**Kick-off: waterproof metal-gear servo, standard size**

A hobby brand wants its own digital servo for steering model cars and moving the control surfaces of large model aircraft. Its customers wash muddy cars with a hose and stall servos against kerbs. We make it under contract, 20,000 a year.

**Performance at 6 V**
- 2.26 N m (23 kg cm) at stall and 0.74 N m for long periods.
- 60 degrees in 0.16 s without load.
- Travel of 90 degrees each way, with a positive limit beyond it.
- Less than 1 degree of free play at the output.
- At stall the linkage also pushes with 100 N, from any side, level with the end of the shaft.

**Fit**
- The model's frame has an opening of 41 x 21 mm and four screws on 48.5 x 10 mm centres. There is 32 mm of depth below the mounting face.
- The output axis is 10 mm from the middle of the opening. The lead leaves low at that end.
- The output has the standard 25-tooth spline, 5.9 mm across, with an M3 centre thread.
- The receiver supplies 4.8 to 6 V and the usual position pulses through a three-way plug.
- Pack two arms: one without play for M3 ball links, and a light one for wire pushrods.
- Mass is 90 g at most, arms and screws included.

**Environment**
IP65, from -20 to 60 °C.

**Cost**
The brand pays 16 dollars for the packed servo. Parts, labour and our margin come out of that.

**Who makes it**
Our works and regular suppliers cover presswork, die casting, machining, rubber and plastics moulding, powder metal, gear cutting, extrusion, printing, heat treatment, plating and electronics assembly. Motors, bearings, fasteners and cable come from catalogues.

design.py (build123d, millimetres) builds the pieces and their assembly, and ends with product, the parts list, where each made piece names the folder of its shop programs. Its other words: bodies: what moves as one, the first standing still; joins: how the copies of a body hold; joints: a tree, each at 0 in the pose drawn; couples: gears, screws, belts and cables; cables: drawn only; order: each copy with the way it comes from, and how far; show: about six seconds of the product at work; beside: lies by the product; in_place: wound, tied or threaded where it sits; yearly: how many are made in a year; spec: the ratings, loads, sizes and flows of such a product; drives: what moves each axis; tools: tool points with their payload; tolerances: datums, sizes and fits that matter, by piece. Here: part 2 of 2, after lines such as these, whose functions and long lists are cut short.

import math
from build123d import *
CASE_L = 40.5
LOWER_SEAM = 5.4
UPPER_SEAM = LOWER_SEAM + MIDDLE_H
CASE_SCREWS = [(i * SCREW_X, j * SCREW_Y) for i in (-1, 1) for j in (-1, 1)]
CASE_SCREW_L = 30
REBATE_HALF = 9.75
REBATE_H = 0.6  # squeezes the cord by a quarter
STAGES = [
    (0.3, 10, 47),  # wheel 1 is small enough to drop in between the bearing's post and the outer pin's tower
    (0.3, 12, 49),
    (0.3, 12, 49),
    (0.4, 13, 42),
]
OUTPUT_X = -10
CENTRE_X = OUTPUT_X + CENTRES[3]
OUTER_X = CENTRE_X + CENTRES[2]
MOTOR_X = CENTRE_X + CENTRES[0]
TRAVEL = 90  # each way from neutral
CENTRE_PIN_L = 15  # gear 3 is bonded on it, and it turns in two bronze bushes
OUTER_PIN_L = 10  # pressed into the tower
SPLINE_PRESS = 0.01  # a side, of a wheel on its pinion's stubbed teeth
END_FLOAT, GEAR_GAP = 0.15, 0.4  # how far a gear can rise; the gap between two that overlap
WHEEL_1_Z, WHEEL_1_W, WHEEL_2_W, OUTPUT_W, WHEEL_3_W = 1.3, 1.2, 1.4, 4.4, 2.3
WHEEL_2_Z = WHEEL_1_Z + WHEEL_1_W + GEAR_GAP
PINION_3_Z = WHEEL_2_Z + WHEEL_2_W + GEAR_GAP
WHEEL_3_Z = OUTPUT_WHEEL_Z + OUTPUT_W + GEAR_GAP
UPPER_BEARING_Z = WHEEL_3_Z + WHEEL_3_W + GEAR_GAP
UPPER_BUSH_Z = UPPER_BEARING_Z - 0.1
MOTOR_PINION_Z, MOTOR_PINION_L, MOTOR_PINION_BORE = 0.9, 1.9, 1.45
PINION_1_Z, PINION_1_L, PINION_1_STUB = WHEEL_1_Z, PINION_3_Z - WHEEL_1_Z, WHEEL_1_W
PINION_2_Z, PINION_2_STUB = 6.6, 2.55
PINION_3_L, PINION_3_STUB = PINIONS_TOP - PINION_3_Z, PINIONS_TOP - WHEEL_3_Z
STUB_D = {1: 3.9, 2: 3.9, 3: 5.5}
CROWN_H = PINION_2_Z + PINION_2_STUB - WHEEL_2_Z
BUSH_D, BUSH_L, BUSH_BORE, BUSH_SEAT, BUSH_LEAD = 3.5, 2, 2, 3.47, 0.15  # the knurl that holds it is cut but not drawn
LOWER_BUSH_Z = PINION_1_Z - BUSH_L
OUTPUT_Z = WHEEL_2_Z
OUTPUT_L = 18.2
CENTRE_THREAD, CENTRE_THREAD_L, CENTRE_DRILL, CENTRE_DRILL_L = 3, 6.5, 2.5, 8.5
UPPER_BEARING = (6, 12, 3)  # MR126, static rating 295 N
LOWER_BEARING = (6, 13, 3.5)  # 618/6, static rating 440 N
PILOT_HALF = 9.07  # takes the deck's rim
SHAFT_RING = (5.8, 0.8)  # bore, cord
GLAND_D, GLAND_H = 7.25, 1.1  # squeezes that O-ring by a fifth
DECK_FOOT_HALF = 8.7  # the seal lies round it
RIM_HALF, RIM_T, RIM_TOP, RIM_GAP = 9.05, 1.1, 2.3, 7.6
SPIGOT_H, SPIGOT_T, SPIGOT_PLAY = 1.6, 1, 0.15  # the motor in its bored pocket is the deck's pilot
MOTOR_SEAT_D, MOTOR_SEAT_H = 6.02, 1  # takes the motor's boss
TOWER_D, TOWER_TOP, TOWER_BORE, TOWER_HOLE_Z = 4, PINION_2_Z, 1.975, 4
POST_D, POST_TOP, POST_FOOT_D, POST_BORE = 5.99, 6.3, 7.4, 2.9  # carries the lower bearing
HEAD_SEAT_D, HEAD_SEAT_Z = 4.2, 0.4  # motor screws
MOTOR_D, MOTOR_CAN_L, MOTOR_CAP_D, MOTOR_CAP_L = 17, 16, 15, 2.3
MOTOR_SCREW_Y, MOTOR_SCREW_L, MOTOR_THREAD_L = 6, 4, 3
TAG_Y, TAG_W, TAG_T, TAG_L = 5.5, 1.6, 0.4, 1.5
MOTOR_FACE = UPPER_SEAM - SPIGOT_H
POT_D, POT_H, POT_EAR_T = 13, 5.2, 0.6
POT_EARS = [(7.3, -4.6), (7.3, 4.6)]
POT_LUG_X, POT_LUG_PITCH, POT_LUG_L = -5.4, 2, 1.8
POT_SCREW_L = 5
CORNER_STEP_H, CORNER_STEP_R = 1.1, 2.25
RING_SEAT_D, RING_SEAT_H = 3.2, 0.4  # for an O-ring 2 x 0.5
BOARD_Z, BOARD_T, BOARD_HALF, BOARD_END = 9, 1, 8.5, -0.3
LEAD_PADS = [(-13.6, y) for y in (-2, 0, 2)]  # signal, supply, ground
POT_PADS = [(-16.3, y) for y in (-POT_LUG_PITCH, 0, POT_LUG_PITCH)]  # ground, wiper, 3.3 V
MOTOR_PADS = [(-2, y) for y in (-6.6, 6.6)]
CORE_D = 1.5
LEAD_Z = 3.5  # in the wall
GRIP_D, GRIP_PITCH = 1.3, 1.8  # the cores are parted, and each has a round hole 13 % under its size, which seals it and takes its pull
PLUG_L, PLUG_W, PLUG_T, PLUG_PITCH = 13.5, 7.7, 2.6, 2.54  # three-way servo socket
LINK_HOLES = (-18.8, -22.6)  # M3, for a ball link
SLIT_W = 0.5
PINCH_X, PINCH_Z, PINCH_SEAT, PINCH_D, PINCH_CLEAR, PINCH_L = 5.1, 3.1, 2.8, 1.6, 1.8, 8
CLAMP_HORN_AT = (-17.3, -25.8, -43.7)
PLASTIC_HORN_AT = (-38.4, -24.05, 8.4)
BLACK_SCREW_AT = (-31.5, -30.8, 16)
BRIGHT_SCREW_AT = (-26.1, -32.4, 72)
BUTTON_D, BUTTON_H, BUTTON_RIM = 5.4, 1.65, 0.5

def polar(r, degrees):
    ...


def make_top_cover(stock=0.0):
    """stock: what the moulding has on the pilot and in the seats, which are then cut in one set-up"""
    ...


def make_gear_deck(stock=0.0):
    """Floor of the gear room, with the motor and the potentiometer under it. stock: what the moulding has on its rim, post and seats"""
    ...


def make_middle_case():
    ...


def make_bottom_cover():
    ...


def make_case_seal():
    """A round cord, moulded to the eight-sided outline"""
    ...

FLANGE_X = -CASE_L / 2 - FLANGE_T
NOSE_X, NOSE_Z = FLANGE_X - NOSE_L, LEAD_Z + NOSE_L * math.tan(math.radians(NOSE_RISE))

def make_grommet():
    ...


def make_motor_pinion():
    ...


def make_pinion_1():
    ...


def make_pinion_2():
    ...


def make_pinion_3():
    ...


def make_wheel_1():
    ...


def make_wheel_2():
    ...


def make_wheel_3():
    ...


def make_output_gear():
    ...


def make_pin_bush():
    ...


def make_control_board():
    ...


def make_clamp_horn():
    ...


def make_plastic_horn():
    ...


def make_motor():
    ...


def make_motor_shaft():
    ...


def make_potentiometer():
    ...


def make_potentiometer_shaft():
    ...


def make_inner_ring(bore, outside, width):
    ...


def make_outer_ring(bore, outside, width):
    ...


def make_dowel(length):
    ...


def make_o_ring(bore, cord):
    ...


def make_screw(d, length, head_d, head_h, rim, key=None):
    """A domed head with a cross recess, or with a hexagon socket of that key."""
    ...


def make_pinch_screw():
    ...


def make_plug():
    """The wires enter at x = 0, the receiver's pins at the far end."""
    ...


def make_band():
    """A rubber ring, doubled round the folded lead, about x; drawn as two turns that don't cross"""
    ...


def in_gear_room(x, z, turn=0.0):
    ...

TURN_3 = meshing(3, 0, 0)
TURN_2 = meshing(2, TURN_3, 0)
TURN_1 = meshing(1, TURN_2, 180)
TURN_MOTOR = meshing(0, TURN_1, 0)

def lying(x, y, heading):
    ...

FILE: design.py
def lying_screw(at, length):
    """On the rim of its head and the edge of its tip."""
    tilt = math.atan2(BUTTON_D / 2 - CENTRE_THREAD / 2, length - 0.12 * CENTRE_THREAD)
    return lying(*at) * Pos(0, 0, BUTTON_D / 2 * math.cos(tilt)) * Rot(0, 90 - math.degrees(tilt), 0)


def pinch_place(side):
    return lying(*CLAMP_HORN_AT) * Location((side * PINCH_X, side * PINCH_SEAT, PINCH_Z), (-90 * side, 0, 0))


ACROSS_HANK = Vector(0.8, -0.55, -0.25)  # from the white core to the black one


def in_hank(origin, along):
    """x runs along the folded lead, y across it."""
    normal = Vector(along).cross(ACROSS_HANK)
    return Plane(origin, x_dir=along, z_dir=normal)


PLUG_PLANE = in_hank((-40.4, -7.9, 10.9), (-7.2, -7.6, -8.2))
BAND_PLANE = in_hank((-35, -4.8, 13), (-0.7, -0.6, -0.5))

if __name__ == "__main__":
    seal, bush = make_case_seal(), make_pin_bush()
    case_screw = make_screw(2, CASE_SCREW_L, 3.8, 1, 0.25)
    screw_ring = make_o_ring(2, 0.5)
    motor_screw = make_screw(2, MOTOR_SCREW_L, 4, 1.6, 0.7)
    pot_screw = make_screw(2, POT_SCREW_L, 3.8, 1.6, 0.9)
    pinch_screw = make_pinch_screw()
    assembly = Compound(children=[
        Location((0, 0, LOWER_SEAM)) * make_middle_case(),  # Middle case-1
        Location((0, 0, UPPER_SEAM)) * make_top_cover(),  # Top cover-1
        Location((0, 0, 0)) * make_bottom_cover(),  # Bottom cover-1
        Location((0, 0, UPPER_SEAM)) * make_gear_deck(),  # Gear deck-1
        Location((0, 0, UPPER_SEAM + REBATE_H / 2)) * seal,  # Case seal-1
        Location((0, 0, LOWER_SEAM - REBATE_H / 2)) * seal,  # Case seal-2
        Location((0, 0, 0)) * make_grommet(),  # Grommet-1
        *[Location((x, y, CORNER_STEP_H), (180, 0, 0)) * case_screw for x, y in CASE_SCREWS],  # Case screw
        *[Location((x, y, CORNER_STEP_H + RING_SEAT_H / 2)) * screw_ring for x, y in CASE_SCREWS],  # Screw O-ring
        Location((MOTOR_X, 0, MOTOR_FACE)) * make_motor(),  # Motor-1
        Location((MOTOR_X, 0, MOTOR_FACE)) * make_motor_shaft(),  # Motor shaft-1
        *[Location((MOTOR_X, side * MOTOR_SCREW_Y, UPPER_SEAM + HEAD_SEAT_Z)) * motor_screw for side in (-1, 1)],  # Motor screw
        in_gear_room(MOTOR_X, MOTOR_PINION_Z, TURN_MOTOR) * make_motor_pinion(),  # Motor pinion-1
        in_gear_room(CENTRE_X, WHEEL_1_Z, TURN_1) * make_wheel_1(),  # Wheel 1-1
        in_gear_room(CENTRE_X, PINION_1_Z, TURN_1) * make_pinion_1(),  # Pinion 1-1
        in_gear_room(OUTER_X, WHEEL_2_Z, TURN_2) * make_wheel_2(),  # Wheel 2-1
        in_gear_room(OUTER_X, PINION_2_Z, TURN_2) * make_pinion_2(),  # Pinion 2-1
        in_gear_room(CENTRE_X, WHEEL_3_Z + WHEEL_3_W, TURN_3) * Rot(180, 0, 0) * make_wheel_3(),  # Wheel 3-1
        in_gear_room(CENTRE_X, PINION_3_Z + PINION_3_L, TURN_3) * Rot(180, 0, 0) * make_pinion_3(),  # Pinion 3-1
        in_gear_room(OUTPUT_X, OUTPUT_Z) * make_output_gear(),  # Output gear-1
        in_gear_room(CENTRE_X, (LOWER_BUSH_Z + UPPER_BUSH_Z + BUSH_L - END_FLOAT - CENTRE_PIN_L) / 2) * make_dowel(CENTRE_PIN_L),  # Centre pin-1
        in_gear_room(OUTER_X, TOWER_HOLE_Z) * make_dowel(OUTER_PIN_L),  # Outer pin-1
        in_gear_room(CENTRE_X, LOWER_BUSH_Z) * bush,  # Pin bush-1
        *[in_gear_room(x, UPPER_BUSH_Z) * bush for x in (CENTRE_X, OUTER_X)],  # Pin bush
        in_gear_room(OUTPUT_X, UPPER_BEARING_Z) * make_inner_ring(*UPPER_BEARING),  # Upper bearing inner ring-1
        in_gear_room(OUTPUT_X, UPPER_BEARING_Z) * make_outer_ring(*UPPER_BEARING),  # Upper bearing outer ring-1
        in_gear_room(OUTPUT_X, OUTPUT_Z) * make_inner_ring(*LOWER_BEARING),  # Lower bearing inner ring-1
        in_gear_room(OUTPUT_X, OUTPUT_Z) * make_outer_ring(*LOWER_BEARING),  # Lower bearing outer ring-1
        in_gear_room(OUTPUT_X, UPPER_BEARING_Z + UPPER_BEARING[2] + GLAND_H - SHAFT_RING[1] / 2) * make_o_ring(*SHAFT_RING),  # Shaft O-ring-1
        in_gear_room(OUTPUT_X, 0) * make_potentiometer(),  # Potentiometer-1
        in_gear_room(OUTPUT_X, 0) * make_potentiometer_shaft(),  # Potentiometer shaft-1
        *[Location((OUTPUT_X + x, y, UPPER_SEAM - POT_H), (180, 0, 0)) * pot_screw for x, y in POT_EARS],  # Potentiometer screw
        Location((0, 0, BOARD_Z)) * make_control_board(),  # Control board-1
        Location(PLUG_PLANE) * make_plug(),  # Plug-1
        Location(BAND_PLANE) * make_band(),  # Lead band-1
        lying(*CLAMP_HORN_AT) * make_clamp_horn(),  # Clamp horn-1
        *[pinch_place(side) * pinch_screw for side in (-1, 1)],  # Pinch screw
        lying(*PLASTIC_HORN_AT) * make_plastic_horn(),  # Plastic horn-1
        lying_screw(BLACK_SCREW_AT, 6) * make_screw(3, 6, BUTTON_D, BUTTON_H, BUTTON_RIM, 2),  # Black horn screw-1
        lying_screw(BRIGHT_SCREW_AT, 5) * make_screw(3, 5, BUTTON_D, BUTTON_H, BUTTON_RIM, 2),  # Bright horn screw-1
    ])


# ---------------------------------------------------------------- wiring

def wire(d, finish, points, headings):
    """A wire through points of the case. Where headings has none for a point's number, it heads midway between the chords before and after that point."""
    points = [Vector(p) for p in points]
    chords = [(b - a).normalized() for a, b in zip(points, points[1:])]
    ways = [chords[0], *(a + b for a, b in zip(chords, chords[1:])), chords[-1]]
    for n, way in headings.items():
        ways[n] = Vector(way)
    return {"d": d, "finish": finish, "through": [["case", [round(v, 2) for v in p], [round(v, 3) for v in w.normalized()]] for p, w in zip(points, ways)]}


# The middle core of the flat lead, and the way from the white core to the black one
LEAD_WAY = [
    ((-27.6, 0, 6.4), (0, 1, 0)), ((-28, -0.3, 9.6), (0, 1, 0)), ((-26.4, -1.7, 14.6), (0.3, 1, 0)), ((-25, -4, 20.5), (0.9, 0.5, 0)),
    ((-24.4, -5, 26), (1, 0, 0)), ((-24.4, -4.9, 30), (1, 0, 0)), ((-24.7, -3.3, 33.2), (1, 0, 0)), ((-25, 0, 34.4), (1, 0, 0)),
    ((-25, 3.3, 33.2), (1, 0, 0)), ((-24.9, 5, 30), (1, 0, 0)), ((-26.3, 4.6, 26), (1, -0.1, -0.2)), ((-29.1, 2, 21.8), ACROSS_HANK),
    ((-33.2, -3, 16.9), ACROSS_HANK), ((-35.2, -5.4, 14.5), ACROSS_HANK), ((-38.7, -8, 14), ACROSS_HANK), ((-44.1, -12.3, 11.3), ACROSS_HANK),
    ((-48.3, -16.4, 7.4), ACROSS_HANK), ((-49.2, -17.6, 3.8), ACROSS_HANK), ((-47.6, -15.8, 1.4), ACROSS_HANK), ((-43.5, -11.3, 2.4), ACROSS_HANK),
    ((-38, -6.4, 7.4), ACROSS_HANK), ((-34.7, -3.8, 11.8), ACROSS_HANK), ((-30, 0, 14), ACROSS_HANK), ((-25.4, 3.6, 17.6), ACROSS_HANK),
    ((-24.4, 4.8, 21.4), ACROSS_HANK), ((-27, 2.6, 21.2), ACROSS_HANK), ((-31.2, -1, 16.4), ACROSS_HANK), ((-34.9, -4.6, 13.1), ACROSS_HANK),
]


def lead_core(k, finish):
    """k: -1 signal, 0 supply, 1 ground."""
    x, y = LEAD_PADS[k + 1]
    bend = 3 * CORE_D
    inset = bend - polar(bend, 45)[0]
    points = [(x, y, BOARD_Z), (x, y, LEAD_Z + bend), (x - inset, (y + k * GRIP_PITCH) / 2, LEAD_Z + inset)]
    points += [(at, k * GRIP_PITCH, z) for at, z in ((x - bend, LEAD_Z), (-CASE_L / 2, LEAD_Z), ((FLANGE_X + NOSE_X) / 2, (LEAD_Z + NOSE_Z) / 2), (NOSE_X, NOSE_Z))]
    points += [Vector(p) + Vector(way).normalized() * k * CORE_D for p, way in LEAD_WAY]
    points += [PLUG_PLANE.from_local_coords((along, k * PLUG_PITCH, 0)) for along in (-1, 2.9)]
    return wire(CORE_D, finish, points, {1: (0, 0, -1), 3: (-1, 0, 0)})


def motor_wire(k, finish):
    """Looped once under the board: 35 long, so that it is soldered with the bottom cover lying beside the case"""
    x, y = MOTOR_PADS[k]
    side, bend, loop_x, low = math.copysign(1, y), 3, x - 5, MOTOR_FACE - MOTOR_CAN_L - MOTOR_CAP_L - 0.8
    top = BOARD_Z - 1 - bend
    points = [(x, y, BOARD_Z), (x, y, top + bend), (x - bend, y, top), (loop_x, y, top), (loop_x - bend, y - side * bend, (top + low) / 2), (loop_x, y - 2 * side * bend, low),
              (x, side * 1.8, low), (MOTOR_X - 5, side * (TAG_Y - 0.5), low), (MOTOR_X - TAG_T / 2, side * TAG_Y, low)]
    return wire(1, finish, points, {1: (0, 0, -1), 2: (-1, 0, 0), 3: (-1, 0, 0), 5: (1, 0, 0), -1: (1, 0, 0)})


def sensor_wire(k, finish):
    """Soldered to its lug before the potentiometer is fitted, and folded once under it: 33 long"""
    x, y = POT_PADS[k]
    bend, fold_x, high = 2.1, OUTPUT_X + 6, UPPER_SEAM - POT_H - 0.5
    low = high - 2 * bend
    points = [(x, BOARD_Z + BOARD_T), (x, low - bend), (x + bend, low), (fold_x, low), (fold_x + bend, low + bend), (fold_x, high), (OUTPUT_X + POT_LUG_X + 0.15, high)]
    return wire(0.7, finish, [(at, y, z) for at, z in points], {1: (0, 0, 1), 2: (1, 0, 0), 3: (1, 0, 0), 5: (-1, 0, 0)})


def made(folder, material, finish):
    return {"folder": folder, "material": material, "finish": finish}


def thread(male, d, pitch, start, end):
    return {"male": male, "d": d, "pitch": pitch, "from": list(start), "to": list(end)}


def spur(follows, drive, stage, pinion, wheel):
    return {"follows": follows, "drive": drive, "ratio": -STAGES[stage][2] / STAGES[stage][1], "between": [pinion, wheel]}


def spindle(name, x, z):
    return {"name": name, "type": "hinge", "on": "case", "moves": name, "at": [x, 0, UPPER_SEAM + z], "axis": [0, 0, 1]}


def put(*copies, way=1, travel=12):
    return {"put": list(copies), "from": [0, 0, way], "travel": travel}


MOTOR = "coreless brushed DC motor 17 x 20, 6 V, 16200 rpm, stall 15 mNm at 4.4 A, knurled shaft 1.5, with varistor ring for suppression"
POTENTIOMETER = "servo potentiometer 13 mm, 5k linear, 220 degrees, flatted plastic shaft 2.5"
GEAR_STEEL = "case-hardening steel 16MnCr5"
SHAFT_STEEL = "stainless steel 420"
BRONZE = "phosphor bronze"
NYLON = "PA6-GF30"
SHAFT_TOP = UPPER_SEAM + OUTPUT_Z + OUTPUT_L

product = {
    "name": "Waterproof digital metal-gear servo, standard size, 23 kg cm",
    "yearly": 20000,
    "pieces": {
        "Top cover": made("top_cover", NYLON, "black plastic"),
        "Middle case": made("middle_case", "aluminium 6063-T6", "#1d56b0 anodised aluminium"),
        "Bottom cover": made("bottom_cover", NYLON, "black plastic"),
        "Gear deck": made("gear_deck", NYLON, "black plastic"),
        "Case seal": made("case_seal", "silicone", "#b3281e rubber"),
        "Grommet": made("grommet", "silicone", "black rubber"),
        "Motor pinion": made("motor_pinion", "brass C360", "brass"),
        "Wheel 1": made("wheel_1", "brass C360", "brass"),
        "Pinion 1": made("pinion_1", GEAR_STEEL, "nickel"),
        "Wheel 2": made("wheel_2", GEAR_STEEL, "nickel"),
        "Pinion 2": made("pinion_2", GEAR_STEEL, "nickel"),
        "Wheel 3": made("wheel_3", GEAR_STEEL, "nickel"),
        "Pinion 3": made("pinion_3", GEAR_STEEL, "nickel"),
        "Output gear": made("output_gear", SHAFT_STEEL, "#77747a stainless steel"),
        "Pin bush": made("pin_bush", BRONZE, "bronze"),
        "Control board": made("control_board", "FR4", "green"),
        "Clamp horn": {**made("clamp_horn", "aluminium 6061-T6", "#e0a022 anodised aluminium"),
                       "threads": [thread(False, PINCH_D, 0.35, (side * PINCH_X, -side * SLIT_W / 2, PINCH_Z), (side * PINCH_X, -side * 5.4, PINCH_Z)) for side in (-1, 1)]},
        "Plastic horn": made("plastic_horn", "acetal (POM)", "black plastic"),
        "Motor": {"bought": MOTOR, "material": "steel", "finish": "zinc steel", "grams": 19.7,
                  "threads": [thread(False, 2, 0.4, (0, side * MOTOR_SCREW_Y, 0), (0, side * MOTOR_SCREW_Y, -MOTOR_THREAD_L)) for side in (-1, 1)]},
        "Motor shaft": {"bought": MOTOR, "material": "steel", "finish": "steel", "grams": 0.3},  # the rotor's 3 g are counted with the can
        "Potentiometer": {"bought": POTENTIOMETER, "material": "PBT", "finish": "#1f5c3a plastic", "grams": 1.4},
        "Potentiometer shaft": {"bought": POTENTIOMETER, "material": "acetal (POM)", "finish": "black plastic", "grams": 0.15},
        "Upper bearing inner ring": {"bought": "open ball bearing MR126, 6 x 12 x 3", "material": "bearing steel", "finish": "steel", "grams": 0.4},
        "Upper bearing outer ring": {"bought": "open ball bearing MR126, 6 x 12 x 3", "material": "bearing steel", "finish": "steel", "grams": 0.9},
        "Lower bearing inner ring": {"bought": "open ball bearing 618/6, 6 x 13 x 3.5", "material": "bearing steel", "finish": "steel", "grams": 0.5},
        "Lower bearing outer ring": {"bought": "open ball bearing 618/6, 6 x 13 x 3.5", "material": "bearing steel", "finish": "steel", "grams": 1.4},
        "Centre pin": {"bought": "hardened and ground pin 2 e6 x 15, steel", "material": "hardened steel, 60 HRC", "finish": "ground steel", "grams": 0.36},
        "Outer pin": {"bought": "hardened and ground pin 2 e6 x 10, steel", "material": "hardened steel, 60 HRC", "finish": "ground steel", "grams": 0.24},
        "Shaft O-ring": {"bought": "ORING 5.8x0.8", "material": "rubber NBR", "finish": "black rubber"},
        "Screw O-ring": {"bought": "ORING 2x0.5", "material": "rubber NBR", "finish": "black rubber"},
        "Case screw": {"bought": "thread-forming screw for plastics 2 x 30, low pan head, cross recess, stainless A2", "material": "stainless steel 304", "finish": "stainless steel", "grams": 0.7,
                       "threads": [thread(True, 2, -0.6, (0, 0, -20), (0, 0, -CASE_SCREW_L))]},
        "Motor screw": {"bought": "ISO7045 M2x4", "finish": "zinc steel"},
        "Potentiometer screw": {"bought": "TAPPING 2x5", "finish": "zinc steel"},
        "Pinch screw": {"bought": "ISO4762 M1.6x8", "finish": "blackened steel"},
        # The black screw holds the clamp horn and engages 3.5; the bright one holds the plastic horn and engages 3.2
        "Black horn screw": {"bought": "button head socket screw M3 x 6", "material": "steel", "finish": "blackened steel", "threads": [thread(True, 3, 0.5, (0, 0, 0), (0, 0, -6))]},
        "Bright horn screw": {"bought": "button head socket screw M3 x 5, stainless A2", "material": "stainless steel 304", "finish": "stainless steel", "threads": [thread(True, 3, 0.5, (0, 0, 0), (0, 0, -5))]},
        "Plug": {"bought": "servo power and signal plug on its lead, 3-way at 2.54 mm pitch, keyed, crimped, 6 V DC 3 A", "material": "PA66", "finish": "black plastic", "grams": 0.6},
        "Lead band": {"bought": "rubber band, 1.7 mm round cord", "material": "rubber", "finish": "black rubber", "grams": 0.15},
    },
    "bodies": {
        "case": ["Middle case-1"],
        "output": ["Output gear-1", "Upper bearing inner ring-1", "Lower bearing outer ring-1", "Potentiometer shaft-1"],
        "gear 3": ["Wheel 3-1", "Pinion 3-1", "Centre pin-1"],
        "gear 2": ["Wheel 2-1", "Pinion 2-1"],
        "gear 1": ["Wheel 1-1", "Pinion 1-1"],
        "motor rotor": ["Motor shaft-1", "Motor pinion-1"],
    },
    "joins": [
        ["Motor pinion-1", "Motor shaft-1", "press"],
        *[[f"Wheel {n}-1", f"Pinion {n}-1", "press"] for n in (1, 2, 3)],
        ["Centre pin-1", "Pinion 3-1", "glue"],  # set to its height in retaining compound, so that the most loaded gear doesn't run on a quenched bore
        ["Outer pin-1", "Gear deck-1", "press"],
        ["Pin bush-1", "Gear deck-1", "press"],
        ["Pin bush-2", "Top cover-1", "press"],
        ["Pin bush-3", "Top cover-1", "press"],
        ["Upper bearing outer ring-1", "Top cover-1", "press"],
        ["Lower bearing outer ring-1", "Output gear-1", "press"],
    ],
    "joints": [
        {**spindle("output", OUTPUT_X, UPPER_BEARING_Z), "range": [-TRAVEL, TRAVEL]},
        spindle("gear 3", CENTRE_X, WHEEL_3_Z),
        spindle("gear 2", OUTER_X, PINION_2_Z + PINION_2_STUB),
        spindle("gear 1", CENTRE_X, WHEEL_1_Z + WHEEL_1_W),
        spindle("motor rotor", MOTOR_X, -SPIGOT_H),
    ],
    "couples": [
        spur("gear 3", "output", 3, "Pinion 3-1", "Output gear-1"),
        spur("gear 2", "gear 3", 2, "Pinion 2-1", "Wheel 3-1"),
        spur("gear 1", "gear 2", 1, "Pinion 1-1", "Wheel 2-1"),
        spur("motor rotor", "gear 1", 0, "Motor pinion-1", "Wheel 1-1"),
    ],
    # The motor gives 3.47 mNm an amp, and 16200 rpm give 0.16 s for 60 degrees. With PTFE-filled lithium grease (friction 0.08 to 0.1) the train passes 79 % or more, so 3.4 A give the 2.26 N m.
    # Lead and bridge can pass 4.1 A, or 14 mNm, which still gives it at a friction of 0.17 (64 %). Teeth and pins leave 0.6 degrees of play at the output.
    "drives": [{"joint": "output", "by": ["Motor-1", "Motor shaft-1"], "rated": 0.74, "peak": 2.26, "speed": 375, "brake": False}],
    "tools": [{"on": "Output gear-1", "at": [OUTPUT_X + LINK_HOLES[1], 0, SHAFT_TOP], "payload_kg": 3.3}],
    # Rail 6 V (4.8 to 6), 1.1 A at the rated torque, 3.4 A at stall and 4.1 A at most: from the receiver through the plug and the lead's red and black cores to J1; it feeds the bridge Q1 to Q4 and the regulator U2.
    # Rail 3.3 V, 10 mA: from U2; it feeds the controller U1, the current-sense amplifier U3, the potentiometer and the thermistor.
    # Motor: bridge Q1 to Q4, through J2, J3 and two 24 AWG wires to its tags. Each gate has its own pin of U1; Q2 and Q4 together brake the motor, and a leg's upper switch is locked out while its lower one is on.
    # The upper switches have the gate resistors R14 and R15, and are slow: U1 pulses only the lower ones, and waits 0.1 ms after it opens an upper switch before it closes the lower one of that leg.
    # Potentiometer: RV1, on three wires; its wiper goes to U1's converter. So do the thermistor R13 beside the motor's pocket, and U3, which reads the shunt R8 under the bridge and gives 0.5 V an amp.
    # Command: pulses on the white core, through J1 and R1 to U1's timer. There is no holding brake, fan, fuse or stop button.
    # U1 limits the current to what gives 2.26 N m on the test bench, falls back to 1.1 A after 2 s of stall (the winding has then risen 25 K), and cuts the drive above 90 C or at a short circuit.
    # Its program is loaded through TP1; it isn't written here
    "cables": [
        lead_core(-1, "white plastic"), lead_core(0, "#e0242c plastic"), lead_core(1, "black plastic"),
        motor_wire(0, "#e07818 plastic"), motor_wire(1, "#5a3020 plastic"),
        sensor_wire(0, "#209048 plastic"), sensor_wire(1, "#e8c820 plastic"), sensor_wire(2, "#e0242c plastic"),
    ],
    "order": [
        put("Middle case-1"),
        *[{"group": f"gear {n}", "steps": [put(f"Pinion {n}-1"), put(f"Wheel {n}-1", way=-1)]} for n in (1, 2)],
        {"group": "gear 3", "steps": [put("Pinion 3-1"), put("Wheel 3-1"), put("Centre pin-1", travel=16)]},
        {"group": "motor", "steps": [put("Motor-1", "Motor shaft-1"), put("Motor pinion-1")]},
        {"group": "deck", "steps": [
            put("Gear deck-1"), put("Pin bush-1", "Outer pin-1"),
            put("@motor", way=-1), put("Motor screw-1", "Motor screw-2"),
            put("Potentiometer-1", "Potentiometer shaft-1", way=-1, travel=16), put("Potentiometer screw-1", "Potentiometer screw-2", way=-1),
        ]},
        put("@deck", travel=24),
        put("@gear 1", travel=14), put("@gear 2", travel=14),
        {"group": "output", "steps": [put("Output gear-1"), put("Lower bearing outer ring-1", "Lower bearing inner ring-1", way=-1)]},
        put("@output"), put("@gear 3", travel=24),  # the teeth, pins and bearings are greased here; the grease isn't drawn
        put("Case seal-1", travel=24),
        {"group": "top", "steps": [put("Top cover-1"), put("Pin bush-2", "Pin bush-3", "Shaft O-ring-1", way=-1, travel=18),
                                   put("Upper bearing outer ring-1", "Upper bearing inner ring-1", way=-1, travel=18)]},
        put("@top", travel=24),  # the O-ring is greased, and rides up the shaft's two lead-ins
        # The grommet comes threaded on the lead. The seal is laid over the cores' three upright ends; the board, with the motor's wires on it, is set down on them and soldered from above
        {"group": "bottom", "steps": [put("Bottom cover-1"), put("Grommet-1"), put("Case seal-2"), put("Control board-1")]},
        put("@bottom", way=-1),  # once the wires of motor and potentiometer are soldered, with the cover lying beside the case
        put(*[f"Screw O-ring-{n}" for n in (1, 2, 3, 4)], way=-1, travel=4),
        put(*[f"Case screw-{n}" for n in (1, 2, 3, 4)], way=-1, travel=32),
        {"group": "clamp", "steps": [put("Clamp horn-1"), *[{"put": [f"Pinch screw-{n}"], "from": [*polar(side, CLAMP_HORN_AT[2] + 90), 0], "travel": 10} for n, side in ((1, -1), (2, 1))]]},
        put("@clamp"), put("Plastic horn-1"), put("Black horn screw-1", "Bright horn screw-1"),
        {"put": ["Plug-1"], "from": [-1, 0, 0], "travel": 15},  # it comes crimped on the lead, which is folded last
        {"put": ["Lead band-1"], "in_place": "wound"},
    ],
    "show": [
        {"move": {"output": TRAVEL}, "seconds": 1.2},
        {"move": {"output": -TRAVEL}, "seconds": 2},
        {"move": {"output": 45}, "seconds": 1.2},
        {"move": {"output": -30}, "seconds": 0.9},
        {"move": {"output": 0}, "seconds": 0.7},
    ],
    "beside": ["Clamp horn-1", "Pinch screw-1", "Pinch screw-2", "Plastic horn-1", "Black horn screw-1", "Bright horn screw-1"],
    # The seats of the gear train, each cut in one set-up with the pilot that locates cover and deck; the motor's seat is cut from below. Each wheel is hobbed on an arbor in its broached bore
    "tolerances": {
        "Top cover": {"datums": [[0, REBATE_HALF + 0.2, 0], [OUTPUT_X, 0, UPPER_BUSH_Z + 1], [0, PILOT_HALF, RIM_TOP - 1]],
                      "features": [{"at": [OUTPUT_X, 0, UPPER_BUSH_Z + 1], "size": "H8", "position": 0.02}, *({"at": [x, 0, UPPER_BUSH_Z + 1], "position": 0.02} for x in (CENTRE_X, OUTER_X))]},
        "Gear deck": {"datums": [[0, DECK_FOOT_HALF - 0.3, 0], [OUTPUT_X, POST_D / 2, OUTPUT_Z + 1], [OUTPUT_X, RIM_HALF, RIM_TOP - 1]],
                      "features": [{"at": [OUTPUT_X, POST_D / 2, OUTPUT_Z + 1], "size": "h8", "position": 0.02}, {"at": [CENTRE_X, 0, 0], "position": 0.02},
                                   {"at": [OUTER_X, 0, TOWER_HOLE_Z + 1], "size": [-0.012, 0], "position": 0.02}, {"at": [MOTOR_X, 0, MOTOR_SEAT_H / 2 - SPIGOT_H], "position": 0.06}]},
        **{f"Wheel {n}": {"features": [{"at": [0, 0, z], "d": STUB_D[n] - 2 * SPLINE_PRESS, "position": 0.02}]} for n, z in ((1, WHEEL_1_W / 2), (2, CROWN_H - 1), (3, WHEEL_3_W / 2))},
    },
    "spec": {"grams": 76, "volts": 6, "watts": 21, "ip": 65, "celsius": [-20, 60],
             "loads": [{"joint": "output", "newton_metres": 2.26},
                       {"on": "Output gear-1", "newtons": 100, "way": [0, 1, 0], "at": [OUTPUT_X, 0, SHAFT_TOP]}]},  # the link's push at stall
}
